**Hand-over after the visit to the regional water utility's central laboratory**

They need a benchtop autosampler: it draws liquid from capped vials and injects it into a liquid chromatograph, unattended overnight. Purchase is by public tender. Offers that miss a stated limit are struck out; the rest are scored on reliability, then price. This is a premium product, but not at any cost. We expect to build 400 a year.

What they ask for:
- 96 standard 2 mL vials, 12 x 32 mm, with septum caps. Staff fill them at another bench and bring them over in batches, without tools.
- Samples at 8 °C or below in a room at 25 °C, and never frozen.
- Injections up to 50 microlitres, repeating within 0.5 %. The needle is washed between samples.
- Their pump runs at up to 350 bar through 1/16 inch tube with 10-32 fittings. Its flow may be interrupted for 0.1 s at most.
- Bench space 320 mm wide and 650 mm deep, between other instruments. A shelf hangs 750 mm above the bench, and any cover must open beneath it.
- 35 kg at most, for a two-person lift.
- 115 or 230 V, 250 VA at most, by an IEC C14 inlet. Safety to IEC 61010-1.
- RS-422 on a 9-pin socket, start and stop signals on a 25-pin one.
- Two waste hoses of 7 mm bore lie along the bench's front edge: one for needle rinse, one for condensate and leaks. Water, methanol and acetonitrile will be spilt, and must not reach the electronics.
- Spills under the vials must be cleaned from the front, with the instrument in place.

Our side: we are a laboratory instrument maker with a sheet-metal and machine shop. We can pay for a handful of moulds and no press tools. One fitter builds each unit at a bench with hand tools.

---

**What the brief loads us with**

Three demands pull against each other: 96 vials in 320 mm of width, samples at 8 °C under a needle that must reach them, and wet chemistry above electronics. The largest everyday force is the needle going through a septum. I allow 40 N in use and 60 N at a stall.

**Ninety-six vials in 320 mm**

A fixed 8 x 12 rack would fit. But the needle would then need two horizontal axes, with its tubes following both, and would travel where hands load vials. A carousel needs one straight needle path, at the back.

Two rings of 48 at a 15 mm pitch put the outer vials at about 132 mm radius. With cover and rim that takes all of the 320 mm and leaves no gap to the neighbours. Three rings of 32, at radii 76, 93 and 111, give a tray of 252 and a cabinet of 280. The tray is split into eight lift-out segments of 12, so batches travel by hand.

A steel bulkhead 348 behind the front parts the wet side from the mains supplies and the main boards.

**Getting the cold into a turning tray**

Chilled air would need a closed, insulated cover that the needle must pass. Conduction leaves the tray open. Each vial stands 17 deep in an aluminium well block, which lies on a 4 mm aluminium carrier.

Hanging the carrier on its spindle, 1 mm above a cold pan, is the obvious way. Over the pan's 0.039 m² that gap passes 0.025 x 0.039 / 0.001 = 1 W/K. With about 10 W coming in from the room, the tray would sit 10 °C above the pan, and the samples would miss 8 °C. So the carrier slides directly on the pan's turned, PTFE-coated land. The hub only centres and turns it, and needle thrust goes straight into the pan.

The pan is to be held at 1 °C, so that nothing freezes. Four 40 mm thermoelectric elements in series take 24 V x 6 A = 144 W at full drive. Two fans push air through the finned sinks and out at the front grille. Closed-cell foam wraps the blocks and pan.

The price is friction. About 3 kg loaded, at 0.15 and a mean radius of 85 mm, needs 30 x 0.15 x 0.085 = 0.38 N m. A 0.4 N m stepper through 20:120 teeth holds 2.4 N m; I count on 1.2.

**Two needles, one inside the other**

A single 0.6 mm sampling tube with 50 mm free buckles at about 2π² x 193,000 x 0.006 / 50² = 9 N, too little for a tough septum. It also leaves a vacuum as it draws. So a 1.2 mm outer needle pierces, and the 0.6 mm one slides through its 0.8 mm bore. Air from a small pump goes down the gap between them.

Both slides share one miniature rail. Each has a 0.06 N m motor and a 2 mm lead screw. At 30 % efficiency that gives 2π x 0.06 x 0.3 / 0.002 = 56 N, against the 40 N allowed; the inner needle meets only seal friction. A sprung foot holds the cap down with 10 to 16 N while the needle withdraws. The piercing motor has to press that spring too, so 24 to 30 N of the 40 are left for the septum, which is to be tested with the laboratory's caps.

**An arm that stands still**

The carriage runs on two 8 mm rods, 26 apart. Its 92 mm of travel covers all three rings, the wash vial and the waste well. A belt on a 36-tooth pulley gives 0.4 / 0.0115 = 35 N; I count on 20 N. The carriage weighs 8 N and hangs 25 mm to the side, so its bushes bear about 8 + 2 x 8 = 24 N; at a friction of 0.2 they ask for 5 N.

The needle line is 25 mm beside the rods, so 40 N twists them with 1 N m, or 38 N sideways on each. At the inner ring each rod bends 38 x 105³ / (12 x 205,000 x 201) = 0.09 mm. That moves the needle about 0.5 mm sideways at the cap. The same 40 N also lifts the rods, by 20 x 125³ / (3 x 205,000 x 201) = 0.3 mm, and the bulkhead's own give comes on top. The cap's 3 mm opening leaves the 1.2 mm needle 0.9 mm each side. The bulkhead's share must be worked out, and the wall stiffened if the sum exceeds that; it is the arm's soft spot.

**Measuring and switching the liquid**

A bought 250 microlitre syringe has a 60 mm stroke. A screw of 1 mm lead, a 20:50 belt and half steps give 1 micron a step, or 0.004 microlitre.

The drive stalls at about 200 N. On the 2.3 mm plunger that is 480 bar, far too much for a glass barrel and a PTFE valve. So three magnets of 8 N each pull the plunger up: 24 N / 4.15 mm² = 58 bar, then they let go. Whether glass and valve bear that must be asked of their makers; if not, weaker magnets are needed. At a friction of 0.2 the guide bushes add about 23 N, so the drive needs 47 of its rated 60 N.

The six-port injection valve is bought, rated for 400 bar. A gearmotor of 1.2 N m turns it 60° at 900°/s, in 0.07 s. The syringe's three-port valve has a geared stepper that gives 0.7 N m. Both valves' real torques need measuring.

**Where every drop goes**

The pan's floor falls 1° to its outlet. Polypropylene trays under the injection valve and the syringe fall 1.5°. All three drain through a block at the front to the left barb; the wash port has the right one. The hoses never rise on the way, though all but the pan's run level for about 50 mm where they pass the fan wall. An overflow hole in the pan protects the spindle if its hose is blocked.

**Making 400 a year**

Cabinet parts are laser-cut, folded steel: 2 mm for the chassis, 1.5 mm for covers, with clinch nuts and no press tools. Moulds go where shape pays for them: deck, hood front, keypad bezel, tray segment (3,200 a year) and keymat. Sheet metal could not give the hood's grooved column or the segments' ribbed collars so cheaply.

The pan is sand cast and turned, since milling it would start from about 5 kg of plate. Slides, mast and arm blocks are milled aluminium; the needles' body, gland and nut are turned. Motors, belts, rail, valves, syringe, fans and supplies are bought.

**Cables and hoses that move**

A flat cable and the air hose roll in a loop of 23 mm radius between a fixed shelf and the carriage, clamped at both ends. The four main boards stand upright behind the bulkhead, wired through bushes. Earth wires bond the rear bay's panels to the base.

The toroidal transformer, fed through the voltage selector, supplies motors and logic. The cooler's own supply takes either mains voltage.

**Building and opening it**

The order is base, drains, spindle and bulkhead; then sinks, pan, carrier and hub; then arm root, syringe, valves and deck. The carriage is built on the bench and slid onto the rods before the nose closes them. Covers come last.

For cleaning, the segments lift out, two screws come off, and the deck slides forward. Every deck opening behind the tray is open to the rear, so nothing else is disturbed. One more screw frees the hub and the carrier, and bares the pan.

The hood swings up on two 3.2 N m friction hinges, which hold it at any angle: under 2 kg at under 0.2 m asks at most 4 N m of their 6.4. Without a switch the needle could move with the hood open. So a 3 mm pin on the hood's rear edge reaches through the bulkhead and presses a switch there, behind a 5.5 mm hole that keeps fingers off it. In the first degree of opening the pin draws back 223 x sin 1° = 4 mm. The switch then drops a relay that feeds every motor but the injection valve's, without the processor. That valve must finish its turn, or the pump's flow would stay blocked. Once the hood is shut, the run waits for a key, and the drives find their homes first.

**Check against the brief**

- 96 vials, loaded in batches without tools: met, eight segments of 12.
- 8 °C: to be tested. I estimate 4 °C in the wells. The vial stands 15 mm out of its well, so the top of a full one will be warmer.
- No freezing: to be tested, with the pan set to 1 °C.
- 50 microlitres: to be tested. The syringe holds 250. The loop is about 280 mm of tube with a 0.75 mm bore, which holds 280 x 0.44 = 123. So 50 fill less than half of it, and the middle of the stream, which runs twice as fast as the mean, stays inside. Repeatability of 0.5 %: to be tested.
- Needle wash: provided; carry-over to be tested.
- 350 bar: met by the valve, which is rated for 400 bar and has 10-32 ports; the steel loop and its joints are to be tested.
- 0.1 s interruption: 0.07 s at rated speed, to be tested under load. The stop key cuts this motor too and could block the flow midway; its supply must be held until the turn ends.
- Width and depth: met, 283 of 320 over the hood's bead and the side plugs, and 550 of 650 from barbs to mains switch, which leaves 100 for plugs and hoses.
- Shelf: met, 637 of the 750 mm above the bench with the hood fully open.
- 35 kg: met, 30 kg.
- 250 VA: to be measured; I estimate 220 at a warm start.
- C14 inlet: met. Signal sockets: the control board and rear panel have places for both; the signals are to be tested.
- Waste hoses: met, two separate 8 mm barbs at the front for the 7 mm bore.
- Spills kept from electronics: trays and bulkhead provided, to be tested.
- Cleaning from the front: met.
- IEC 61010-1: not met yet, and to be tested once it is guarded. Opening the hood stops the needle, and the stop key cuts motor power, both without the processor. But fingers can reach the needle under the closed hood. This is the weakest point. Before release, a guard must keep them out, and its shape has still to be worked out. The hood's front stands only 67 mm before the needle at the inner ring. A skirt down to the segments' collars would leave 12 mm over an empty tray, and 37 where a segment is out. A guard over the whole tray, swinging with the hood, would rise to about 757 mm, above the shelf. The model lacks the guard.
- Reliability and overnight running: not shown; a life test must cover needles, seals and PTFE.
- Five moulds, no press tools: met. One fitter with hand tools: only if bearings, pins and clinch nuts come ready pressed.
- Price: not costed; to be done before we bid.

Two more points stay open. The pan's PTFE, for which the model still says paint, will wear, and its friction may rise. ABS and the acrylic window craze if acetonitrile is left standing; the wash port and the trays at the leak points, where it is expected, are polypropylene. As it will be spilt elsewhere too, the deck, hood front and bezel must change to a resistant plastic, and the window to glass.

design.py (build123d, millimetres) builds the pieces and their assembly, and ends with product, the parts list, where each made piece names the folder of its shop programs. Part 1 of 5:

FILE: design.py
"""HPLC vial autosampler with a cooled carousel of 96 vials."""

import math
from functools import cache
from typing import NamedTuple

from build123d import *


UP, DOWN, RIGHT, LEFT, BACK, FRONT = (0, 0, 1), (0, 0, -1), (1, 0, 0), (-1, 0, 0), (0, 1, 0), (0, -1, 0)
STANDING = (Align.CENTER, Align.CENTER, Align.MIN)
PITCH = {2: 0.4, 2.5: 0.45, 3: 0.5, 4: 0.7, 5: 0.8, 6: 1, 8: 1.25}
CLEARANCE = {2: 2.4, 2.2: 2.7, 2.5: 2.9, 2.9: 3.3, 3: 3.4, 4: 4.5, 6: 6.6}
PILOT = {2.2: 1.7, 2.9: 2.3}
CLINCH_HOLE = {3: 4.2, 4: 5.4}
LEAD_IN = 0.4


def ring(r, angles, centre=(0, 0), z=0):
    return [(centre[0] + r * math.cos(math.radians(a)), centre[1] + r * math.sin(math.radians(a)), z) for a in angles]


def square(pitch, centre=(0, 0), z=0):
    return [(centre[0] + i * pitch / 2, centre[1] + j * pitch / 2, z) for i in (-1, 1) for j in (-1, 1)]


def facing(point, way, x_dir=None):
    return Plane(point, x_dir=x_dir, z_dir=way).location


# ---- Cabinet. x from the middle, y from the deck's front, z from the base's underside
HALF, DEPTH, HEIGHT = 140, 540, 440
SKIN, CHASSIS = 1.5, 2  # sheet of the covers and of the chassis; a bend's inside radius is the thickness
FLOOR, BASE_RIM, SILL, BASE_HALF, BASE_Y = CHASSIS, 52, 44, 130, 14
REAR_Y = DEPTH - SKIN
WALL_Y, WALL_TOP, WALL_HALF = 348, 424, 136.5  # front face of the bulkhead
WALL_BACK = WALL_Y + CHASSIS
PANEL_TOP, LID_LOW, LID_Y = 408.5, 410, 346
LID_RESTS, LID_REST_W = (385, 495), 8
PANEL_Y = WALL_Y - SKIN
BAY_Y, BAY_X, BAY_LOW, BAY_TOP, BAY_LEG = 231, 25, 185, 406, 109
BAY_FACE = BAY_Y + SKIN
PLUGS = [(HALF, 265, z) for z in (63, 166, 293)]
PLUG_D, PLUG_HOLE = 44, 40
GRILLE_FIRST, GRILLE_PITCH, GRILLE_SLOTS, GRILLE_SLOT, GRILLE_TOP = 25, 5, 20, 2.5, 36
BARB_X, BARB_Z, BARB_D, BARB_BORE, BARB_RIBS, BARB_GROOVE = 14.5, 19, 8, 4, (8, 11, 14), (0.3, 1.1)
FOOT_W, FOOT_L, FOOT_H, PAD = 16, 32, 10, 2
CABINET = Pos(0, 0, FOOT_H)  # on its feet
FEET = [Pos(s * (BASE_HALF - FOOT_W / 2), y, 0) for s in (-1, 1) for y in (182, 513)]

# ---- Mouldings
WALL, DRAFT, EDGE_R, INSIDE_R = 3, 0.6, 2.5, 0.75
DECK_LOW, DECK_TOP, DECK_END, DECK_OPENING = 37, 128, 344.5, 128
PILLARS = [(-98, 50), (98, 50)]
TONGUES, TONGUE_W = (-40, 46, 88), 16  # carry the deck's rear in the bulkhead
PILLAR_TOP, CAP_SEAT, CAP_D = 120.5, 123, 6.5
DECK_BUMPERS = [facing((s * BASE_HALF, y, BASE_RIM - 7), (-s, 0, 0)) for s in (-1, 1) for y in (40, 210)]
HOOD_Y, HOOD_END, HOOD_TOP, HOOD_LOW, HOOD_SILL, COLUMN_X = 158, 342.5, 438.5, 168, 184, 73.5
WINDOW_X, WINDOW_TOP = (-123, 76), 283
GROOVE_PITCH, GROOVE = 31, 0.9
HINGES = [Pos(x, 336, 433.5) for x in (-95, 95)]
HOOD_OPENS, HOOD_STOP_Z = 90, 200
SLIT_X, SLIT_DEEP = (-117, -83), 2.5
BRACE_X, BRACE_LEG, BRACE_Y, BRACE_LOW = 136, 14, (243, 310), 412  # steel braces from the shell to the hood's front
HOOD_BOSS_X, HOOD_BOSS_Y, HOOD_BOSS_Z = 127, 171, (332, 420)
HOOD_PIN, HOOD_PIN_L, HOOD_PIN_HOLE = (-131.5, 210), 12, 5.5  # presses the switch behind the bulkhead, where no finger can

# ---- Keypad, in its own plane: x as in the cabinet, y up the slope, z out of the face
LEAN, BEZEL_X, BEZEL_H, BEZEL_DEEP = 18, (-140, 73), 161, 16
KEYPAD = Pos(0, 143, 292) * Rot(90 - LEAN, 0, 0)
OVERLAY, OVERLAY_T = (-135, 68, 12, 151), 0.5
DISPLAY_AT, DISPLAY_WINDOW, DISPLAY_SEAT = (-35.5, 125), (151, 28), -11.5
PANE_T, PANE_LAP = 1, 3.5  # the pane lies under the overlay's edge
KEY_ROWS, KEY_SIZE, KEY_PROUD, KEY_BOARD_TOP = (75, 59, 43, 27), (13.5, 9), 0.7, -8
KEYS = ([(x, 97) for x in (-88, -53, -18, 17)] + [(x, y) for x in (-108, -71, 19, 34.5, 50) for y in KEY_ROWS]
        + [(-32, 43), (-32, 27), (-17, 75), (-17, 59), (-32.5, 67), (-1.5, 67)])
KEY_BOARD, SWITCH_H, KEY_PLAY, STOP_KEY = (-122, 59, 15, 103), 1.5, 0.3, (-108, KEY_ROWS[0])  # for TL3342 switches of 0.25 travel
BOARD_T = 1.6

# ---- Carousel, about its own axis
TRAY_Y, TRAY_TURN, SEGMENTS = 149, -55, 8
TRAY = Pos(0, TRAY_Y, 0) * Rot(0, 0, TRAY_TURN)
TRAY_R, TRAY_TOP, WELL_R, COLLAR_TOP = 126, 134, 31, 146
RINGS, PER_RING, VIAL_HOLE, VIAL_FLOOR = (76, 93, 111), 4, 12.3, 111  # for the standard 12 x 32 vial
SECTOR = 360 / SEGMENTS
HOLE_ANGLES = [SECTOR * ((k + 0.5) / PER_RING - 0.5) for k in range(PER_RING)]
SEGMENT_FRAMES = [TRAY * Rot(0, 0, k * SECTOR) for k in range(SEGMENTS)]
CARRIER_TOP, CARRIER_T, CARRIER_R, CARRIER_BORE, PIN_SEAT = 109, 4, 120, 32, 1
CARRIER_LOW = CARRIER_TOP - CARRIER_T
WELL_BLOCK_R, WELL_BLOCK_TOP, WELL_BORE, BOSS_RINGS, BOSS_LOW = (57, 119.5), 128, 12.2, (64, 102), 124
LOCATORS = list(zip(BOSS_RINGS, (SECTOR / 4, -SECTOR / 4)))  # radius and angle of each segment's two pins
LOCATOR_PINS = [p for r, a in LOCATORS for p in ring(r, [a + k * SECTOR for k in range(SEGMENTS)], z=CARRIER_LOW + PIN_SEAT)]
HOUSING_TOP, HOUSING_D, LOWER_BEARING, SHAFT_TOP = 57, 42, 6, 118
HUB_TOP, HUB_PIN_AT, HUB_PIN_D = 121.5, (4, 0), 2  # the deck slides over the hub; the pin sets the tray's index
HUB_FLANGE, HUB_SEAT, DRIVE_PIN_AT, DRIVE_PIN_D = (CARRIER_TOP + 1, 116), 113, (21, 0), 4
TRAY_SEAT, SCREW_SEAT = 25.99, 15.99  # M7 seats of the 6000 and 625 bearings
WHEEL_Z, DISC_R = 60, 46
LABEL_Z, LABEL_ANGLE, LABEL_T = (128.5, 133), 11, 0.1

# ---- Cooler
SINK_X, SINK_Y, SINK_W, SINK_L, SINK_TOP = 74, 166, 88, 220, 64
SINK_BASE, SINK_LEG, FINS, FIN, CUT_OUT_Y = 12, 8, 8, 3, 80
PLENUM, THROAT_W, THROAT_DEEP = 20, 40, 8  # the room between fan and fins, and its step into the sink's base
ELEMENT, ELEMENT_T, ELEMENT_Y, ELEMENT_SEAT = 40, 4, 42, SINK_TOP - 1
BLOCK_W, BLOCK_L, CLAMP_Y, WASHER_SEAT, WASHER_T, PROBE_AT = 44, 62, 25, 86.5, 1, (-6, 74)
ELEMENTS = [Pos(s * SINK_X, TRAY_Y + e * ELEMENT_Y, 0) * Rot(0, 0, 90 + 90 * e) for s in (-1, 1) for e in (-1, 1)]
PAN_LOW, PAN_T, PAN_R, PAN_RIM, PAN_HOLE = 93, 3.5, 127, 121, 13
PAN_LAND, PAN_CHANNEL, PAN_COLLAR, PAN_COLLAR_TOP = (40, 118), 10, 21, HUB_SEAT - 1  # the carrier lies on the land
PAN_FLOOR, PAN_FALL, PAN_STOCK, PAN_DRAFT = 100.5, 1, 2.5, 2  # the floor's height at the axis, and its fall to the front in degrees
PAN_DRAIN, OVERFLOW, OVERFLOW_Z, OVERFLOW_D = (-BARB_X, 27.5), 290, 107, 8
THERMISTOR = facing((6 - SINK_X, TRAY_Y, PAN_LOW), DOWN, LEFT)
FOAM_FLOOR, FOAM_BAND, JACKET_T, JACKET_LAYERS = 9, 4, 10, 2
SINK_FRONT, FAN_WALL_Y = SINK_Y - SINK_L / 2, SINK_Y + SINK_L / 2
FAN_Z, CHANNEL_X, CHANNEL_Z, UPPER_CHANNEL_Z, BUSH_X = 34, 25.5, 24, 42, 20  # hoses and lead pass between sinks and spindle
CHANNEL_BUSHES = [(s * BUSH_X, FAN_WALL_Y, z) for z in (CHANNEL_Z, UPPER_CHANNEL_Z) for s in (-1, 1)]
FANS = [facing((s * SINK_X, FAN_WALL_Y + SKIN, FAN_Z), BACK, RIGHT) for s in (-1, 1)]
POST_X, POST_Y, POST_TOP = 2.5, (82, 98), 82
DRAIN_BLOCK_Y, DRAIN_BLOCK_TOP, RISER_Y, LEAK_PORT_Z, BARB_THREAD = (BASE_Y + CHASSIS, 48), 47, 32, 33, 12
LEAK_THREAD, LEAK_HOSE, FALL = 8, 8, 1.5  # the M8 nipples' length of thread, their hose, and the fall of drip tray and sump in degrees

# ---- Belt drives, 2 mm pitch
BELT_W, BELT_T, PULLEY_H, BELT_RISE, PULLEY_GAP = 6, 1, 16, 11.5, 3
MOTOR_TEETH, WHEEL_TEETH, ARM_TEETH, SYRINGE_TEETH = 20, 120, 36, 50
BRACKET_REACH = 27  # from the wall to the motor's axis
NEMA17, NEMA11 = 31, 23

# ---- Arm and carriage. The carriage's y is counted from the needle
ARM_X, ROD_Z, ROD_D, ARM_BELT_Z = -21, (200, 226), 8, 210
NOSE_Y, NOSE_R, NOSE_END, NOSE_Z, NOSE_SLOT = 182, 13, 202, (194, 238), 9
ROD_Y, ROD_L, ROOT_T, ROD_SEAT = 189, 180, 19, 7.97
NEEDLE_X, WASH_Y, WASTE_Y = 4, 297, 310
CARRIAGE = Pos(0, WASH_Y, 0)
SADDLE_Y, SADDLE_Z, SHORT_BUFFER, LONG_BUFFER = (-12, 20), (192, 248), 8, 16
UPSTAND_Y, UPSTAND_TOP, MAST_FIX_X, MAST_FIX_Z = 11.5, 270, (-28, -16), (241, 263)
ARM_RANGE = (NOSE_END + SHORT_BUFFER - SADDLE_Y[0] - WASH_Y, WALL_BACK - LONG_BUFFER - SADDLE_Y[1] - WASH_Y)
MAST_Y, MAST_T, MAST_X, MAST_Z, TOP_PLATE_T = 20, 8, (-7.5, 23), (167, 342), 4
MAST_DOWELS = [(x, MAST_Y, z) for x, z in zip(MAST_FIX_X[::-1], MAST_FIX_Z)]
RAIL_Z, RAIL_L, SLIDE_BACK, UPRIGHT = 180, 160, 10, 3.5
PIERCE_SHELF, PIERCE_TOP, PIERCE_BLOCK, PIERCE_SCREW, PIERCE_STROKE = (208, 222), 247, 232.5, (6, -19), 35
SAMPLE_SHELF, SAMPLE_BLOCK, SAMPLE_SCREW, SAMPLE_STROKE = (308, 316), 325.5, (-23, 1), 58
NEEDLE_LEAD, STOP_D, SENSOR_X, HOME_EYES = 2, 3, 19, (231, 326)
EYE_LEADS = [(SENSOR_X, MAST_Y, z + 7) for z in HOME_EYES]
STOP_PINS = [(SENSOR_X, SLIDE_BACK - UPRIGHT, z) for z in (PIERCE_SHELF[0] - PIERCE_STROKE - STOP_D / 2, PIERCE_TOP + STOP_D / 2)]
FOOT_ROD, VIAL_FOOT_Z, FOOT_STROKE = (18.5, -4.5), (164, 170), 22
FOOT_R, FOOT_ARM_Z, THUMB_Z, ROD_GROOVE = 7.4, (176, 184), 180, (3, 3.15)  # the arm stays over the neighbouring caps
OUTER_NEEDLE, INNER_NEEDLE = (1.2, 0.2, 164.8, 195), (0.6, 0.15, 171.5, 324)  # diameter, wall, tip, top
NEEDLE = CARRIAGE * Pos(NEEDLE_X, 0, 0)
LANCET = [(0, 20, 0.3), (-45, 28, 0), (45, 28, 0)]  # the piercing needle's facets: turn about its axis, angle to it, and run-out past the tip
MOTOR_Z = MAST_Z[1] + TOP_PLATE_T
JUNCTION, JUNCTION_SIZE = (-52, 2), (26, 52)
SHELF_X, SHELF_Y, SHELF_TOP, SHELF_TAB = (-110, -54, -10), 250, 394, -23  # carries the loops to the carriage
LOOP_X, LOOP_HOSE_X, LOOP_CLAMP_T = -88, 12.5, 4  # the flat cable's middle, and the air hose beside it
LOOP_CLAMPS = [facing((LOOP_X, 266, SHELF_TOP - SKIN), DOWN, RIGHT), CARRIAGE * Pos(LOOP_X, -2, MOTOR_Z)]
P_CLIP, P_CLIP_EYE = facing((ARM_X - 12, 2, 242), LEFT, FRONT), (9, 3.25)  # on the saddle
CLIPS = [facing((-62, 300, HOOD_TOP - SKIN), DOWN, RIGHT), *[facing((x, WALL_Y, 90), FRONT, DOWN) for x in (-66, 0, 24, 72)]]
WASH_W, WASH_Z, WASH_FRONT = 18, (104, 143), 287
WASH_VIAL_Z = (110, 150)  # stands proud for the fingers
WASH_BASE_W, WASH_DRAIN_Z, NIPPLE_THREAD = 28, 112, 10
READER = Pos(0, TRAY_Y, 0) * Rot(0, 0, -13) * Pos(0, TRAY_R + 2.7, DECK_TOP + 4)  # its lenses, 3 from the segments' labels
READER_X, READER_Z, READER_LEAD_X = (17, 39), (DECK_TOP + 0.5, 140), 33.4

# ---- Syringe drive and valves
SYRINGE_X, SYRINGE_Y, SYRINGE_STROKE, SYRINGE_LEAD = -90, 332, 60, 1
GUIDE_Y, LEAD_Y, SYRINGE_BLOCK = 360, 380, (56, 42, 20)
SYRINGE_FOOT, SYRINGE_HEAD, SYRINGE_SLIDE, PLUNGER_SEAT = 146, 280, (242, 272), 254
SLOT_W, SLOT_Z, COVER_T, SLIT, NECK, NECK_TOP = 29, (140, 280), 1, 4, 2.5, 255  # no finger passes a slit of 4 (ISO 13857)
COVER_BACK = WALL_BACK + COVER_T
PAD_D, PAD_T, HOLDER_T, MAGNET = 26, 7, 3, (6, 3)
MAGNETS = ring(8.5, (30, 150, 270), (SYRINGE_X, SYRINGE_Y), SYRINGE_SLIDE[0])
FLAG = (SYRINGE_X + 11.5, 370)
VALVE_X, VALVE_Z, SELECTOR_Z = 54, 320, 372
ACTUATORS = [facing((VALVE_X, BAY_FACE + CHASSIS, VALVE_Z), BACK, RIGHT), facing((SYRINGE_X, WALL_BACK, SELECTOR_Z), BACK, RIGHT)]
SPACER_L, ACTUATOR_T, CODE_R, COUPLING_Z, CODE_Z = 28, 4, 13, (1.5, 17.5), (18, 20, 27.5)
BOTTLE_AT, BOTTLE_W = (107, 203, 276), 52
DRIP_TRAY = (32, 76, 170, 263, 288)
DRIP_DRAIN, DRIP_SLOT_Z, LEAK_AT = (VALVE_X, BAY_FACE - 10.5, DRIP_TRAY[3]), 228.5, (108, 336)
SUMP_HALF, SUMP_LEDGE, SUMP_FRONT, SUMP_LOW = 28, 4, 316, 106
SUMP_DRAIN = (SYRINGE_X + SUMP_HALF - 7.5, SYRINGE_Y, SUMP_LOW)

# ---- Rear bay
PLATE_X, STANDOFF, CARD, CARD_Y, CARD_Z = 60, 8, (160, 110), 457, (102, 220, 340)
CARDS = [facing((PLATE_X + STANDOFF, CARD_Y, z), RIGHT, BACK) for z in CARD_Z]
CARD_HOLES = [(i * (CARD[0] / 2 - 5), j * (CARD[1] / 2 - 5)) for i in (-1, 1) for j in (-1, 1)]
SOCKET_X, SOCKETS = CARD[0] / 2 - 9.12, [(29, 25), (-17.5, 47.04)]  # place on the card's edge and screw pitch of D-sub 9 and D-sub 25
TRANSFORMER_AT, EARTH_AT, EARTH_PAD = (-55, 455), (20, 505), FLOOR + 1
SUPPLY_AT, PUMP_AT = (452, 145), (450, 325)
BONDS = {"Left panel": ((SKIN - HALF, 490, 75), RIGHT, (-112, 490)), "Right panel": ((HALF - SKIN, 490, 75), LEFT, (112, 490)), "Bulkhead": ((-10, WALL_BACK, 75), BACK, (-10, 380)),
         "Rear panel": ((45, REAR_Y, 75), FRONT, (45, 505)), "Lid": ((-120, 410, HEIGHT - SKIN), DOWN, (-120, 410))}  # each one's earth tab, its way, and its tab on the base
INLET_AT, REAR_FAN_AT = (-70, REAR_Y + SKIN, 110), (-60, REAR_Y, 230)
COOLER_CARD, COOLER_SIZE = facing((PLATE_X + CHASSIS - STANDOFF, 470, 245), LEFT, BACK), (110, 70)
COOLER_HOLES = [(i * (COOLER_SIZE[0] / 2 - 5), j * (COOLER_SIZE[1] / 2 - 5)) for i in (-1, 1) for j in (-1, 1)]
WIRE_HOLES, WIRE_HOLE, LEAD_AT, LEAD_HOLE = {"cooler": (-36, 100), "carriage": (-46, 392), "keypad": (0, 400), "valve": (100, 320)}, 22, (-52, 223), 13
WIRE_SLOT_Y, WIRE_SLOT_Z, LOW_SLOT = 366, (215, 280, 345), (450, 30)

# ---- Where each lead plugs in, in its board's own plane
POWER_PLUGS = {"transformer": (-70, -22), "driver": (20, 44), "control": (55, 44)}
DRIVER_PLUGS = {"carousel": (-56, 47), "arm": (-30, 47), "syringe": (-4, 47), "carriage": (38, 47), "control": (71, 16), "supply": (71, -28), "injection valve": (-56, -47),
                "syringe valve": (-33, -47), "pump": (-15, -47), "tray home": (0, -47), "reader": (15, -47), "arm home": (30, -47), "syringe home": (45, -47), "hood": (60, -47)}
CONTROL_PLUGS = {"keypad": (-71, 22), "cooler": (-71, -14), "driver": (-35, -47), "supply": (20, -47)}
COOLER_PLUGS = {"supply": (-47, 11), "elements": (-47, -9), "control": (-6, -28), "thermistor": (12, -28), "left fan": (6, 28), "right fan": (20, 28), "rear fan": (34, 28)}
KEYPAD_PLUGS = {"control": (-90, 36), "display": (-30, 90)}
JUNCTION_PLUGS = {"driver": (-7, 0), "piercing motor": (6, -19), "sample motor": (6, -10), "vial": (6, 0), "sample home": (6, 9), "piercing home": (6, 18)}

MOTORS = [Pos(0, WALL_Y - BRACKET_REACH, WHEEL_Z - PULLEY_GAP) * Rot(0, 0, 180),
          Pos(ARM_X, WALL_BACK + ROOT_T + BRACKET_REACH, ARM_BELT_Z - BELT_RISE - PULLEY_GAP),
          Pos(-35, WALL_BACK + BRACKET_REACH, SYRINGE_HEAD + SYRINGE_BLOCK[2])]
FORKS = [facing((POST_X, TRAY_Y - DISC_R - 10, WHEEL_Z + PULLEY_H + 0.5), LEFT, UP),
         facing((ARM_X - 13, WALL_Y, 229.5), FRONT, LEFT),
         facing((FLAG[0] + 12.5, FLAG[1], SYRINGE_HEAD), DOWN, FRONT)]
EYES = ([CARRIAGE * facing((SENSOR_X, MAST_Y, z), FRONT, RIGHT) for z in HOME_EYES]
        + [CARRIAGE * facing((SENSOR_X, SLIDE_BACK - UPRIGHT, 243), FRONT, LEFT)]
        + [a * facing((0, s * (CODE_R + 8), SPACER_L), DOWN, (s, 0, 0)) for a in ACTUATORS for s in (-1, 1)]
        + [READER * facing((-8, 6, 0), FRONT, DOWN)])


class Screws(NamedTuple):
    """Like screws: where their heads bear and which way they point, in the frames of the pieces that take them.
    grip is what lies between head and clinch nut, where the thread is in sheet."""
    kind: str
    d: float
    length: float
    way: tuple
    at: list
    frames: list = [Location()]
    grip: float = 0

    @property
    def name(self):
        return f"{self.kind} {'' if self.kind == 'Tapping screw' else 'M'}{self.d:g}x{self.length:g}"


# Machine screws have a locking patch, or go in with thread-locker
PAN, BUTTON, CAP, TAPPING, GRUB = "Pan screw", "Button screw", "Cap screw", "Tapping screw", "Set screw"
HEADS = {PAN: {2: (4, 1.6), 2.5: (5, 2.1), 3: (5.6, 2.4)}, BUTTON: {4: (7.6, 2.2), 6: (10.5, 3.3)}, CAP: {3: (5.5, 3), 4: (7, 4)}, TAPPING: {2.2: (4.2, 1.8), 2.9: (5.5, 2.4)}}
STANDARD = {PAN: "ISO7045", BUTTON: "ISO7380", CAP: "ISO4762", TAPPING: "TAPPING", GRUB: "ISO4026"}
FOOT_SCREWS = Screws(PAN, 3, 8, UP, [(0, y, -4) for y in (-9, 9)], FEET, grip=4 + CHASSIS)
SINKS = [Pos(s * SINK_X, SINK_Y, 0) for s in (-1, 1)]
SINK_SCREWS = Screws(BUTTON, 4, 10, UP, [(s * (SINK_W - SINK_LEG) / 2, y, 0) for s in (-1, 1) for y in (-80, 80)], SINKS)
HOUSING_SCREWS = Screws(BUTTON, 4, 10, UP, ring(17, (45, 135, 225, 315)), [Pos(0, TRAY_Y, 0)])
PILLAR_SCREWS = Screws(PAN, 3, 10, UP, [(0, 0, 0)], [Pos(x, y, 0) for x, y in PILLARS])
DECK_SCREWS = Screws(PAN, 3, 10, DOWN, [(0, 0, CAP_SEAT)], PILLAR_SCREWS.frames)
WALL_SCREWS = Screws(BUTTON, 4, 8, UP, [(x, WALL_Y + 12, 0) for x in (-100, -35, 35, 100)], grip=2 * CHASSIS)
DUCT_SCREWS = Screws(PAN, 3, 8, BACK, [(s * (SINK_W - SINK_LEG) / 2, -SINK_L / 2 - SKIN, 27) for s in (-1, 1)], SINKS)
FAN_SCREWS = Screws(PAN, 3, 35, FRONT, [(s * 25, SINK_L / 2 + SKIN + 25, FAN_Z + 25) for s in (-1, 1)], SINKS)
POST_SCREWS = Screws(PAN, 3, 6, UP, [(x, sum(POST_Y) / 2, 0) for x in (-4, -12)], grip=CHASSIS + SKIN)
TRANSFORMER_SCREW = Screws(BUTTON, 6, 16, UP, [(*TRANSFORMER_AT, 0)])
MOTOR_SCREWS = Screws(CAP, 3, 6, DOWN, square(NEMA17, z=CHASSIS), MOTORS)  # a hex key reaches them all, to tension the belts
BRACKET_SCREWS = Screws(BUTTON, 4, 6, BACK, [(x, -BRACKET_REACH - CHASSIS, -12) for x in (-15, 15)], MOTORS[::2], grip=2 * CHASSIS)
ROOT_BOLTS = Screws(BUTTON, 4, 25, BACK, [(x, y - ROOT_T, z) for x, y, z in BRACKET_SCREWS.at], MOTORS[1:2], grip=ROOT_T + 2 * CHASSIS)
ROOT_SCREWS = Screws(BUTTON, 4, 10, BACK, [(ARM_X + x, WALL_Y, 240) for x in (-16, 16)])
PULLEY_SCREWS = Screws(GRUB, 3, 4, LEFT, [(6, 0, PULLEY_GAP + 3.5)], [*MOTORS, Pos(SYRINGE_X, LEAD_Y, SYRINGE_HEAD + SYRINGE_BLOCK[2])])
WHEEL_SCREW = Screws(GRUB, 4, 6, LEFT, [(11.5, 0, WHEEL_Z + 3.5)], [TRAY])
HUB_SCREW = Screws(BUTTON, 4, 12, DOWN, [(0, 0, HUB_TOP)], [TRAY])
DISC_SCREWS = Screws(PAN, 3, 6, DOWN, ring(20, (90, 270), z=WHEEL_Z + PULLEY_H + 1), [TRAY])
SEGMENT_SCREWS = Screws(TAPPING, 2.9, 9.5, UP, [(r, 0, BOSS_LOW - 3) for r in BOSS_RINGS], SEGMENT_FRAMES)
BLOCK_SCREWS = Screws(CAP, 4, 30, DOWN, [(0, s * CLAMP_Y, WASHER_SEAT + WASHER_T) for s in (-1, 1)], ELEMENTS)  # 0.4 N m each: 0.6 MPa on the element
PAN_SCREWS = Screws(CAP, 3, 16, DOWN, [(s * 12, 0, CARRIER_LOW - 4) for s in (-1, 1)], ELEMENTS)  # into blind holes, with sealant under the heads
CUT_OUT_SCREWS = Screws(PAN, 3, 6, DOWN, [(0, CUT_OUT_Y, SINK_TOP + 1)], SINKS)
PROBE_SCREWS = Screws(PAN, 3, 6, FRONT, [(PROBE_AT[0], BLOCK_L / 2 + 1, PROBE_AT[1])], ELEMENTS[:1])
THERMISTOR_SCREW = Screws(PAN, 3, 6, DOWN, [(0, 0, 1)], [THERMISTOR])
POST_FORK_SCREW = Screws(PAN, 3, 8, DOWN, [(0, 0, 3)], FORKS[:1], grip=3 + SKIN)
ARM_FORK_SCREW = Screws(PAN, 3, 10, DOWN, POST_FORK_SCREW.at, FORKS[1:2])
HEAD_FORK_SCREW = Screws(PAN, 3, 8, DOWN, POST_FORK_SCREW.at, FORKS[2:])
EYE_SCREWS = Screws(PAN, 2, 6, DOWN, [(0, 0, 3)], EYES[:7])
READER_EYE_SCREW = Screws(PAN, 2, 8, DOWN, EYE_SCREWS.at, EYES[7:])
READER_SCREWS = Screws(TAPPING, 2.9, 9.5, FRONT, [(READER_X[0] + x, WALL_BACK, sum(READER_Z) / 2) for x in (4, 10.5)])
WASH_SCREWS = Screws(TAPPING, 2.9, 9.5, FRONT, [(NEEDLE_X, WALL_BACK, z) for z in (114, 136)])
SUMP_SCREWS = Screws(TAPPING, 2.9, 9.5, FRONT, [(SYRINGE_X + s * (SUMP_HALF + 0.5), WALL_BACK, SUMP_LOW + 12) for s in (-1, 1)])
NOSE_SCREW = Screws(PAN, 3, 10, RIGHT, [(ARM_X - ROD_D / 2 - 10, 196, ROD_Z[0])])
CLAMP_SCREWS = Screws(PAN, 3, 6, RIGHT, [(ARM_X - 14, 4, ARM_BELT_Z + z) for z in (-6, 6)], [CARRIAGE])
MAST_SCREWS = Screws(CAP, 4, 16, FRONT, [(x, MAST_Y + MAST_T, z) for x, z in zip(MAST_FIX_X, MAST_FIX_Z)], [CARRIAGE])
RAIL_SCREWS = Screws(CAP, 3, 8, BACK, [(NEEDLE_X, MAST_Y - 3, RAIL_Z + z) for z in (10, 30, 90, 110)], [CARRIAGE])
SLIDE_SCREWS = [Screws(PAN, 3, 6, BACK, [(NEEDLE_X + x, SLIDE_BACK - UPRIGHT, mid + z) for x in (-7.5, 7.5) for z in (-5, 5)], [CARRIAGE]) for mid in (PIERCE_BLOCK, SAMPLE_BLOCK)]
NUT_SCREWS = [Screws(PAN, 2.5, 8, DOWN, [(x + side, y, shelf[1] + 3) for side in (-7.5, 7.5)], [CARRIAGE]) for (x, y), shelf in ((PIERCE_SCREW, PIERCE_SHELF), (SAMPLE_SCREW, SAMPLE_SHELF))]
TOP_SCREWS = Screws(PAN, 3, 10, DOWN, [(x, MAST_Y + MAST_T / 2, MOTOR_Z) for x in (-30, -6, 14)], [CARRIAGE])
SMALL_MOTOR_SCREWS = Screws(PAN, 2.5, 8, UP, square(NEMA11, PIERCE_SCREW, MAST_Z[1]) + square(NEMA11, SAMPLE_SCREW, MAST_Z[1]), [CARRIAGE])
JUNCTION_SCREWS = Screws(PAN, 3, 6, DOWN, [(JUNCTION[0] - 8, JUNCTION[1] + y, MAST_Z[1] + STANDOFF + BOARD_T) for y in (-21.5, 21.5)], [CARRIAGE])
SHELF_SCREWS = Screws(PAN, 3, 6, BACK, [(SHELF_TAB, WALL_Y - SKIN, SHELF_TOP + z) for z in (8, 19)], grip=SKIN + CHASSIS)
SHELF_CLAMP_SCREWS = Screws(PAN, 3, 8, DOWN, [(x, 0, LOOP_CLAMP_T) for x in (-13.5, 18.5)], LOOP_CLAMPS[:1], grip=LOOP_CLAMP_T + SKIN)
PLATE_CLAMP_SCREWS = Screws(PAN, 3, 8, DOWN, SHELF_CLAMP_SCREWS.at, LOOP_CLAMPS[1:])
P_CLIP_SCREW = Screws(PAN, 3, 8, DOWN, [(0, 0, 2)], [CARRIAGE * P_CLIP])
SYRINGE_SCREWS = [Screws(BUTTON, 4, 10, BACK, [(SYRINGE_X + x, WALL_Y, z) for x in (-22, 22)]) for z in (SYRINGE_FOOT + 6, SYRINGE_HEAD + 10)]
LEAD_NUT_SCREWS = Screws(PAN, 2.5, 8, UP, [(SYRINGE_X + x, LEAD_Y, SYRINGE_SLIDE[0] - 3) for x in (-9.5, 9.5)])
PLUNGER_SCREW = Screws(CAP, 3, 20, UP, [(SYRINGE_X, SYRINGE_Y, SYRINGE_SLIDE[0] - HOLDER_T)])
ACTUATOR_SCREWS = Screws(PAN, 3, 10, UP, [(x, y, -CHASSIS) for x in (-17, 17) for y in (-23, 23)], ACTUATORS)
SPACER_SCREWS = Screws(PAN, 3, 10, DOWN, [(x, y, SPACER_L + ACTUATOR_T) for x, y, _ in ACTUATOR_SCREWS.at], ACTUATORS)
GEARMOTOR_SCREWS = Screws(PAN, 3, 8, UP, ring(15.5, (45, 135, 225, 315), z=SPACER_L), ACTUATORS)
VALVE_HUB_SCREWS, MOTOR_HUB_SCREWS, CODE_SCREWS = [Screws(GRUB, 3, 4, LEFT, [(6.5, 0, z)], ACTUATORS) for z in (COUPLING_Z[0] + 2.5, COUPLING_Z[1] - 2.5, CODE_Z[2] - 4)]
VALVE_SCREWS = Screws(PAN, 3, 8, UP, [(0, y, -CHASSIS - 3) for y in (-24, 24)], ACTUATORS[:1], grip=3 + CHASSIS)
SELECTOR_SCREWS = Screws(PAN, 3, 8, UP, [(s * 17, s * 11, -CHASSIS - 3) for s in (-1, 1)], ACTUATORS[1:], grip=3 + CHASSIS)
HOLDER_SCREWS = Screws(PAN, 3, 6, BACK, [(BOTTLE_AT[0] + x, BAY_FACE - CHASSIS, BOTTLE_AT[2] - 12) for x in (-13, 13)], grip=2 * CHASSIS)
DRIP_SCREWS = Screws(PAN, 3, 10, BACK, [(VALVE_X + x, BAY_FACE - 5, DRIP_TRAY[4] - 3.5) for x in (-13, 13)], grip=5 + CHASSIS)
BAY_SCREWS = Screws(BUTTON, 4, 8, FRONT, [(BAY_X + 13, WALL_BACK, z) for z in (215, 275, 390)], grip=2 * CHASSIS)
PLATE_SCREWS = Screws(PAN, 3, 6, FRONT, [(PLATE_X + 10, WALL_BACK + CHASSIS, z + CARD[1] / 2 + 5) for z in CARD_Z], grip=2 * CHASSIS)
PLATE_FOOT_SCREWS = Screws(PAN, 3, 6, UP, [(PLATE_X + 10, y, 0) for y in (390, 500)], grip=2 * CHASSIS)
CARD_SCREWS = Screws(PAN, 3, 6, DOWN, [(x, y, BOARD_T) for x, y in CARD_HOLES], CARDS)
COOLER_SCREWS = Screws(PAN, 3, 6, DOWN, [(x, y, BOARD_T) for x, y in COOLER_HOLES], [COOLER_CARD])
SUPPLY_SCREWS = Screws(PAN, 3, 5, LEFT, [(PLATE_X + CHASSIS, SUPPLY_AT[0] + y, SUPPLY_AT[1]) for y in (-39, 39)])
PUMP_SCREWS = Screws(PAN, 3, 6, LEFT, [(PLATE_X + CHASSIS, PUMP_AT[0] + y, PUMP_AT[1]) for y in (-15, 15)])
LEFT_SCREWS = Screws(PAN, 3, 6, BACK, [(5 - WALL_HALF, PANEL_Y, z) for z in (162, 277, 386)], grip=SKIN + CHASSIS)
RIGHT_SCREWS = Screws(PAN, 3, 8, FRONT, [(HALF - 20, WALL_BACK, z) for z in (90, 230, 390)], grip=CHASSIS + 2 * SKIN)
VALVE_PANEL_SCREWS = Screws(PAN, 3, 6, BACK, [(WALL_HALF - 5, BAY_Y, z) for z in (205, 330, 395)], grip=SKIN + CHASSIS)
REAR_SCREWS = [Screws(PAN, 3, 6, FRONT, [(s * (HALF - 8), DEPTH, z) for z in (65, 230, 395)], grip=2 * SKIN) for s in (-1, 1)]
SILL_SCREWS = Screws(PAN, 3, 6, FRONT, [(x, DEPTH, 30) for x in (-60, 30)], grip=SKIN + CHASSIS)
LID_SCREWS = Screws(PAN, 3, 6, FRONT, [(x, DEPTH, 428) for x in (-90, 90)], grip=2 * SKIN)
INLET_SCREWS = Screws(PAN, 3, 6, FRONT, [(INLET_AT[0] + x, DEPTH + 2, INLET_AT[2]) for x in (-20, 20)], grip=2 + SKIN)
REAR_FAN_SCREWS = Screws(PAN, 3, 30, UP, square(71.5, z=-SKIN), [facing(REAR_FAN_AT, FRONT, RIGHT)])
HINGE_SCREWS = Screws(PAN, 3, 10, FRONT, [(x, 14, -19.5) for x in (-8, 8)], HINGES)
HINGE_STUDS = [(x, -14, 3.5) for x in (-23, 23)]
HOOD_SWITCH_SCREWS = Screws(PAN, 2, 10, RIGHT, [(HOOD_PIN[0] - 3.2, HOOD_END + HOOD_PIN_L + 9, HOOD_PIN[1] + z) for z in (1, 10.5)])
SWITCH_BLOCK_SCREWS = Screws(PAN, 3, 8, BACK, [(-123.5, WALL_Y, HOOD_PIN[1] + z) for z in (-6, 12)])
BEZEL_SCREWS = Screws(TAPPING, 2.9, 9.5, UP, [(64, y, -BEZEL_DEEP - WALL) for y in (10, 88)], [KEYPAD])
LEFT_BRACE_SCREWS = Screws(TAPPING, 2.9, 13, UP, [(-HOOD_BOSS_X, y, z - SKIN) for _, y, z in BEZEL_SCREWS.at], [KEYPAD])
RIGHT_BRACE_SCREWS = Screws(TAPPING, 2.9, 9.5, FRONT, [(HOOD_BOSS_X, HOOD_BOSS_Y + SKIN, z) for z in HOOD_BOSS_Z])
KEY_BOARD_SCREWS = Screws(TAPPING, 2.2, 6.5, UP, [(x, y, KEY_BOARD_TOP - BOARD_T) for x, y in ((-117.5, 35), (-117.5, 86), (-89, 51), (-51, 35), (-51, 86), (3, 35), (3, 86), (43, 86), (42, 19))], [KEYPAD])
DISPLAY_SCREWS = Screws(TAPPING, 2.9, 9.5, UP, [(DISPLAY_AT[0] + x, DISPLAY_AT[1] + y, DISPLAY_SEAT - BOARD_T) for x in (-91.5, 91.5) for y in (-23.5, 23.5)], [KEYPAD])
ROWS = [row for value in list(globals().values()) for row in (value if isinstance(value, list) else [value]) if isinstance(row, Screws)]


# ---- Features that many pieces share; each works on the BuildPart that is open

def block(x0, x1, y0, y1, z0, z1, mode=Mode.ADD):
    with Locations(((x0 + x1) / 2, (y0 + y1) / 2, (z0 + z1) / 2)):
        Box(abs(x1 - x0), abs(y1 - y0), abs(z1 - z0), mode=mode)


def pocket(*corners):
    block(*corners, mode=Mode.SUBTRACT)


def rods(points, way, d, length, mode=Mode.ADD):
    with Locations(*[facing(p, way) for p in points]):
        Cylinder(d / 2, length, align=STANDING, mode=mode)


def holes(points, way, d, depth):
    rods(points, way, d, depth, Mode.SUBTRACT)


def cones(points, way, d0, d1, length, mode=Mode.ADD):
    with Locations(*[facing(p, way) for p in points]):
        Cone(d0 / 2, d1 / 2, length, align=STANDING, mode=mode)


def seats(points, way, d, depth):
    """Bores that something is pressed or slid into, with a lead-in at the mouth."""
    holes(points, way, d, depth)
    cones(points, way, d + 2 * LEAD_IN, d, LEAD_IN, Mode.SUBTRACT)


def bores(row, frames, d, depth):
    """A hole along each screw: in the row's own frame, or in the product's if frames are given."""
    with Locations(*[f * facing(p, row.way) for f in frames or [Location()] for p in row.at]):
        Cylinder(d / 2, depth, align=STANDING, mode=Mode.SUBTRACT)


def clear(row, frames=None):
    bores(row, frames, CLEARANCE[row.d], row.length)


def clinch(row, frames=None):
    """The holes that the row's clinch nuts are pressed into."""
    bores(row, frames, CLINCH_HOLE[row.d], row.grip)


def tap(row, frames=None, depth=None):
    """Tapped to 2 pitches past the screw's tip and drilled 3 deeper; or right through, if a depth is given."""
    pitch = PITCH[row.d]
    bores(row, frames, row.d, depth or row.length + 2 * pitch)
    if not depth:
        bores(row, frames, row.d - pitch, row.length + 5 * pitch)


def outline(plane, points, radii=None):
    """A polygon on a plane; radii rounds the corners of those numbers, or all."""
    with BuildSketch() as shape:
        Polygon(*points, align=None)
        for k, r in (radii if isinstance(radii, dict) else dict.fromkeys(range(len(points)), radii) if radii else {}).items():
            fillet(shape.vertices().sort_by_distance(points[k])[0], r)
    return plane * shape.sketch


def panel(plane, u0, u1, v0, v1, r=None):
    return outline(plane, [(u0, v0), (u1, v0), (u1, v1), (u0, v1)], r)


def level(z):
    return Plane.XY.offset(z)


def across(y):
    """The plane of x and z at this y; it faces the front."""
    return Plane.XZ.offset(-y)


def beside(x):
    """The plane of y and z at this x; it faces right."""
    return Plane.YZ.offset(x)


def falling(point, way, angle):
    """The plane of a floor through this point, which falls that way."""
    return Plane(point, x_dir=Vector(UP).cross(Vector(way)), z_dir=Vector(UP) + Vector(way) * slope(1, angle))


def turned(points, radii=None, mode=Mode.ADD):
    revolve(outline(Plane.XZ, points, radii), Axis.Z, mode=mode)


def flange(a, b, back, up, leg, t):
    """A right-angle bend along the outer corner from a to b, and its leg. The parent sheet lies along back, from 2 t on."""
    with BuildSketch() as section:
        with Locations((2 * t, 2 * t)):
            Circle(2 * t)
            Circle(t, mode=Mode.SUBTRACT)
        Rectangle(2 * t, 2 * t, align=Align.MIN, mode=Mode.INTERSECT)
        with Locations((0, 2 * t)):
            Rectangle(t, leg - 2 * t, align=Align.MIN)
    run = Vector(b) - Vector(a)
    extrude(Plane(a, x_dir=back, z_dir=Vector(back).cross(Vector(up))) * section.sketch, run.length, dir=run)


def ovals(z, grow=0):
    with BuildSketch(level(z)) as keys:
        with Locations(*KEYS):
            SlotOverall(KEY_SIZE[0] + grow, KEY_SIZE[1] + grow)
    return keys.sketch


def slope(height, angle=DRAFT):
    return height * math.tan(math.radians(angle))


# ---- Cabinet

def make_base():
    t, side = CHASSIS, BASE_HALF - 2 * CHASSIS
    with BuildPart() as base:
        block(-side, side, BASE_Y + 2 * t, REAR_Y - 2 * t, 0, FLOOR)
        for s in (-1, 1):
            flange((s * BASE_HALF, BASE_Y + 2 * t, 0), (s * BASE_HALF, REAR_Y - 2 * t, 0), (-s, 0, 0), UP, BASE_RIM, t)
            block(s * BASE_HALF, s * (BASE_HALF - t), BASE_Y, BASE_Y + 2 * t, 3 * t, BASE_RIM)
        flange((-side, BASE_Y, 0), (side, BASE_Y, 0), BACK, UP, BASE_RIM, t)
        flange((-side + t, REAR_Y, 0), (side - t, REAR_Y, 0), FRONT, UP, SILL, t)
        # the grille's slots run on through the bend
        with Locations(*[(s * (GRILLE_FIRST + k * GRILLE_PITCH), BASE_Y, 0) for s in (-1, 1) for k in range(GRILLE_SLOTS)]):
            Box(GRILLE_SLOT, 24, 2 * GRILLE_TOP, mode=Mode.SUBTRACT)
        holes([(s * BARB_X, BASE_Y, BARB_Z) for s in (-1, 1)], BACK, BARB_D + 0.4, t)
        for row in (SINK_SCREWS, HOUSING_SCREWS, PILLAR_SCREWS, WALL_SCREWS, POST_SCREWS, TRANSFORMER_SCREW, PLATE_FOOT_SCREWS):
            clear(row, row.frames)
        clinch(FOOT_SCREWS, FEET)
        clinch(SILL_SCREWS)
    return base.part


def make_foot():
    with BuildPart() as foot:
        extrude(panel(level(PAD - FOOT_H), -FOOT_W / 2, FOOT_W / 2, -FOOT_L / 2, FOOT_L / 2, 1), FOOT_H - PAD)
        clear(FOOT_SCREWS)
        holes(FOOT_SCREWS.at, DOWN, 6.5, FOOT_H)
    return foot.part


def make_foot_pad():
    with BuildPart() as pad:
        extrude(panel(level(0), 1 - FOOT_W / 2, FOOT_W / 2 - 1, 1 - FOOT_L / 2, FOOT_L / 2 - 1, 2), PAD)
        holes([(x, y, 0) for x, y, _ in FOOT_SCREWS.at], UP, 7, PAD)
    return pad.part

def make_bulkhead():
    t, low = CHASSIS, BASE_HALF - 2 * CHASSIS - 1
    right = [(low, FLOOR + 2 * t), (low, BASE_RIM + 3), (WALL_HALF, BASE_RIM + 3), (WALL_HALF, WALL_TOP - 2 * t)]
    with BuildPart() as wall:
        extrude(outline(across(WALL_BACK), right + [(-x, z) for x, z in reversed(right)]), t)
        flange((-low, WALL_Y, FLOOR), (low, WALL_Y, FLOOR), UP, BACK, 20, t)
        flange((-WALL_HALF, WALL_Y, WALL_TOP), (WALL_HALF, WALL_Y, WALL_TOP), DOWN, BACK, 16, t)
        with BuildSketch(across(WALL_BACK)):
            with Locations((SYRINGE_X, sum(SLOT_Z) / 2)):
                SlotOverall(SLOT_Z[1] - SLOT_Z[0], SLOT_W, rotation=90)
            with Locations((-SINK_X, 50), (SINK_X, 50)):
                RectangleRounded(70, 50, 6)  # cooling air
            with Locations(*[(x, DECK_TOP - WALL / 2) for x in TONGUES]):
                RectangleRounded(TONGUE_W + 2, WALL + 0.5, 0.5)
            with Locations(*[(ARM_X + s * 11.7, ARM_BELT_Z) for s in (-1, 1)]):
                RectangleRounded(6, 10, 1)
            with Locations(*[(MOTORS[2].position.X + x, MOTORS[2].position.Z + z) for x, _, z in BRACKET_SCREWS.at]):
                SlotOverall(CLEARANCE[4] + 4, CLEARANCE[4])  # tensions the syringe's belt
            for x, z, d in [*[(*p, WIRE_HOLE) for p in WIRE_HOLES.values()], (*LEAD_AT, LEAD_HOLE), (ARM_X, ROD_Z[0], 10), (ARM_X, ROD_Z[1], 15.5), (SYRINGE_X, SELECTOR_Z, 12.2), (*HOOD_PIN, HOOD_PIN_HOLE)]:
                with Locations((x, z)):
                    Circle(d / 2)
        extrude(amount=t, mode=Mode.SUBTRACT)
        for row in (ROOT_BOLTS, ROOT_SCREWS, ARM_FORK_SCREW, WASH_SCREWS, READER_SCREWS, SUMP_SCREWS, *SYRINGE_SCREWS, BAY_SCREWS, RIGHT_SCREWS, HINGE_SCREWS, SWITCH_BLOCK_SCREWS):
            clear(row, row.frames)
        clear(BRACKET_SCREWS, MOTORS[:1])
        clear(ACTUATOR_SCREWS, ACTUATORS[1:])
        for row in (WALL_SCREWS, LEFT_SCREWS, PLATE_SCREWS, SELECTOR_SCREWS, SHELF_SCREWS):
            clinch(row, row.frames)
    return wall.part


def side_panel(s, lip):
    """The front flange is narrower where it passes the base."""
    t, x = SKIN, s * HALF
    block(x, x - s * t, PANEL_Y + 2 * t, REAR_Y - 2 * t, 0, PANEL_TOP)
    for y in LID_RESTS:  # the lid stands on these
        block(x, x - s * t, y - LID_REST_W / 2, y + LID_REST_W / 2, PANEL_TOP, LID_LOW)
    flange((x, PANEL_Y, 0), (x, PANEL_Y, PANEL_TOP), BACK, (-s, 0, 0), lip, t)
    flange((x, REAR_Y, 0), (x, REAR_Y, PANEL_TOP), FRONT, (-s, 0, 0), 14, t)
    pocket(s * (BASE_HALF + 0.5), 0, PANEL_Y, WALL_Y, 0, BASE_RIM + 2)
    clinch(REAR_SCREWS[s > 0])


def make_left_panel():
    with BuildPart() as cover:
        side_panel(-1, 13)
        holes([(HOOD_PIN[0], PANEL_Y, HOOD_PIN[1])], BACK, HOOD_PIN_HOLE, SKIN)
        clear(LEFT_SCREWS)
    return cover.part


def make_right_panel():
    with BuildPart() as cover:
        side_panel(1, 26)
        clear(RIGHT_SCREWS)
    return cover.part


def make_valve_panel():
    t = SKIN
    with BuildPart() as cover:
        block(HALF - t, HALF, BAY_Y + 2 * t, PANEL_Y - 2 * t, 0, PANEL_TOP)
        flange((HALF, BAY_Y, 0), (HALF, BAY_Y, PANEL_TOP), BACK, LEFT, 13, t)
        flange((HALF, PANEL_Y, 0), (HALF, PANEL_Y, PANEL_TOP), FRONT, LEFT, 26, t)
        pocket(0, BASE_HALF + 0.5, BAY_Y, BAY_FACE, 0, BAY_LOW + 10)
        pocket(0, BASE_HALF + 0.5, PANEL_Y - t, PANEL_Y, 0, BASE_RIM + 2)
        holes(PLUGS, LEFT, PLUG_HOLE, t)  # places for the optional valves
        clear(VALVE_PANEL_SCREWS)
        clinch(RIGHT_SCREWS)
    return cover.part


def make_valve_bay():
    t, edge = CHASSIS, BAY_X + 2 * CHASSIS
    with BuildPart() as bay:
        extrude(outline(across(BAY_FACE + t), [(edge, BAY_LOW), (BAY_LEG, BAY_LOW), (BAY_LEG, DECK_TOP + 1.5), (WALL_HALF, DECK_TOP + 1.5), (WALL_HALF, BAY_TOP), (edge, BAY_TOP)], {1: 6}), t)
        flange((BAY_X, BAY_FACE, BAY_LOW), (BAY_X, BAY_FACE, BAY_TOP), RIGHT, BACK, WALL_Y - BAY_FACE - 2 * t, t)
        flange((BAY_X, WALL_Y, BAY_LOW), (BAY_X, WALL_Y, BAY_TOP), FRONT, RIGHT, 20, t)
        holes([(VALVE_X, BAY_FACE, VALVE_Z)], BACK, 12.2, t)
        with BuildSketch(across(BAY_FACE + t)):  # for the drip tray's hose
            with Locations((VALVE_X, DRIP_SLOT_Z)):
                SlotOverall(22, LEAK_HOSE + 3, rotation=90)
        extrude(amount=t, mode=Mode.SUBTRACT)
        clear(ACTUATOR_SCREWS, ACTUATORS[:1])
        for row in (BAY_SCREWS, VALVE_PANEL_SCREWS, HOLDER_SCREWS, DRIP_SCREWS, VALVE_SCREWS):
            clinch(row, row.frames)
    return bay.part


def make_rear_panel():
    fan_x, _, fan_z = REAR_FAN_AT
    with BuildPart() as cover:
        with BuildSketch(across(DEPTH)):
            with Locations((0, HEIGHT / 2)):
                RectangleRounded(2 * HALF - 2, HEIGHT - 6, 2)
            with Locations((INLET_AT[0], INLET_AT[2])):
                RectangleRounded(28.5, 60.5, 1, mode=Mode.SUBTRACT)  # power entry module, IEC 60320 C14
            for along, pitch in SOCKETS:
                with Locations((PLATE_X + STANDOFF + BOARD_T + 6.3, CARD_Z[2] + along)):
                    RectangleRounded(13.5, round(pitch) + 7, 1, mode=Mode.SUBTRACT)
            for k in range(-4, 5):
                with Locations((fan_x, fan_z + 8 * k)):
                    SlotOverall(round(2 * math.sqrt(38 ** 2 - (8 * k) ** 2)), 5, mode=Mode.SUBTRACT)
            with Locations((-45, 350)):
                with GridLocations(9, 0, 14, 1):
                    SlotOverall(50, 4, rotation=90, mode=Mode.SUBTRACT)
        extrude(amount=SKIN)
        for row in (*REAR_SCREWS, SILL_SCREWS, LID_SCREWS, REAR_FAN_SCREWS):
            clear(row, row.frames)
        clinch(INLET_SCREWS)
    return cover.part


def make_lid():
    t, side = SKIN, HALF - 2 * SKIN
    with BuildPart() as lid:
        block(-side, side, LID_Y + 2 * t, REAR_Y - 2 * t, HEIGHT - t, HEIGHT)
        for s in (-1, 1):
            flange((s * HALF, LID_Y + 2 * t, HEIGHT), (s * HALF, REAR_Y - 2 * t, HEIGHT), (-s, 0, 0), DOWN, HEIGHT - LID_LOW, t)
            block(s * HALF, s * (HALF - t), LID_Y, REAR_Y, LID_LOW, HEIGHT - 3 * t)
        flange((-side, LID_Y, HEIGHT), (side, LID_Y, HEIGHT), BACK, DOWN, HEIGHT - WALL_TOP, t)
        flange((-side, REAR_Y, HEIGHT), (side, REAR_Y, HEIGHT), FRONT, DOWN, 20, t)
        clinch(LID_SCREWS)
    return lid.part


def deck_skin(inset):
    """The deck's outer body, or the room inside it. It runs on past the open rear."""
    with BuildPart() as skin:
        extrude(panel(level(DECK_LOW), inset - HALF, HALF - inset, inset, DECK_END + 20), DECK_TOP - DECK_LOW - inset, taper=DRAFT)
        fillet([e for e in skin.edges() if e.center().Z > DECK_LOW + 1 and e.center().Y < DECK_END], INSIDE_R if inset else EDGE_R)
    return skin.part


def deck_rear():
    """What the bulkhead and the valve panel take from the deck."""
    x, y = BASE_HALF - 1, BAY_Y - 0.2 - slope(DECK_TOP - DECK_LOW)
    with BuildPart() as room:
        extrude(outline(level(DECK_LOW), [(x, y), (HALF + 50, y), (HALF + 50, DECK_END + 50), (-HALF - 50, DECK_END + 50), (-HALF - 50, DECK_END - 1), (x, DECK_END - 1)]), DECK_TOP - DECK_LOW, taper=DRAFT)
    return room.part


def make_deck():
    """With the segments and its two screws out it slides off forward: every opening behind the tray is open to the rear."""
    under = DECK_TOP - WALL
    with BuildPart() as deck:
        add(deck_skin(0))
        add([deck_skin(WALL), deck_rear()], mode=Mode.SUBTRACT)
        for x in TONGUES:
            extrude(panel(level(under), x - TONGUE_W / 2, x + TONGUE_W / 2, DECK_END - 3, WALL_BACK + 4, {2: 3, 3: 3}), WALL)
        holes([(0, TRAY_Y, under)], UP, 2 * DECK_OPENING, WALL)
        pocket(NEEDLE_X - WASH_W / 2 - 0.5, NEEDLE_X + WASH_W / 2 + 0.5, WASH_FRONT - 0.5, WALL_Y, under, DECK_TOP)
        for x, half, front, r in ((SYRINGE_X, SUMP_HALF + 0.4, SUMP_FRONT - 0.4, 4.4), (LEAK_AT[0], 6, LEAK_AT[1] - 10, 5)):  # for the sump and the leak hose
            extrude(panel(level(under), x - half, x + half, front, WALL_Y, {0: r, 1: r}), WALL, mode=Mode.SUBTRACT)
        cones([(x, y, under) for x, y in PILLARS], DOWN, 11.5, 11, under - PILLAR_TOP)
        cones([(x, y, CAP_SEAT) for x, y in PILLARS], UP, CAP_D - 0.1, CAP_D, DECK_TOP - CAP_SEAT, Mode.SUBTRACT)
        clear(DECK_SCREWS, DECK_SCREWS.frames)
    return deck.part


def make_hood_shell():
    t = SKIN
    with BuildPart() as shell:
        block(2 * t - HALF, HALF - 2 * t, BAY_Y, HOOD_END, HOOD_TOP - t, HOOD_TOP)
        flange((-HALF, BAY_Y, HOOD_TOP), (-HALF, HOOD_END, HOOD_TOP), RIGHT, DOWN, HOOD_TOP - HOOD_SILL - 1, t)
        flange((HALF, BAY_Y, HOOD_TOP), (HALF, HOOD_END, HOOD_TOP), LEFT, DOWN, HOOD_TOP - LID_LOW, t)
        extrude(panel(beside(-HALF), HOOD_END - 6, HOOD_END + 6, 254, 330, 4), t, mode=Mode.SUBTRACT)  # way out for the tubes
        extrude(panel(level(HOOD_TOP - t), *SLIT_X, HOOD_END - SLIT_DEEP, HOOD_END + 3, {0: 1, 1: 1}), t, mode=Mode.SUBTRACT)  # slit in the rear edge
        pocket(-HALF, t - HALF, HOOD_END - 2 * t, HOOD_END, HOOD_SILL, HOOD_STOP_Z + 17)
        flange((-HALF, HOOD_END, HOOD_SILL + 1), (-HALF, HOOD_END, HOOD_STOP_Z + 15), FRONT, RIGHT, 13, t)  # shuts on a rubber stop
    return shell.part


SEAT = Plane(KEYPAD).offset(-BEZEL_DEEP)


def brace(s, nose):
    """A web that is spot-welded under the shell by its top flange, and runs forward into the moulding."""
    t, top, (front, rear) = SKIN, HOOD_TOP - SKIN, BRACE_Y
    web = [(rear, BRACE_LOW), (rear, top - 2 * t), (front, top - 2 * t), (front - 4, top - 2 * t - 1), *nose]
    extrude(outline(beside(s * BRACE_X), web), t, dir=(-s, 0, 0))
    flange((s * BRACE_X, front, top), (s * BRACE_X, rear, top), (0, 0, -1), (-s, 0, 0), BRACE_LEG, t)
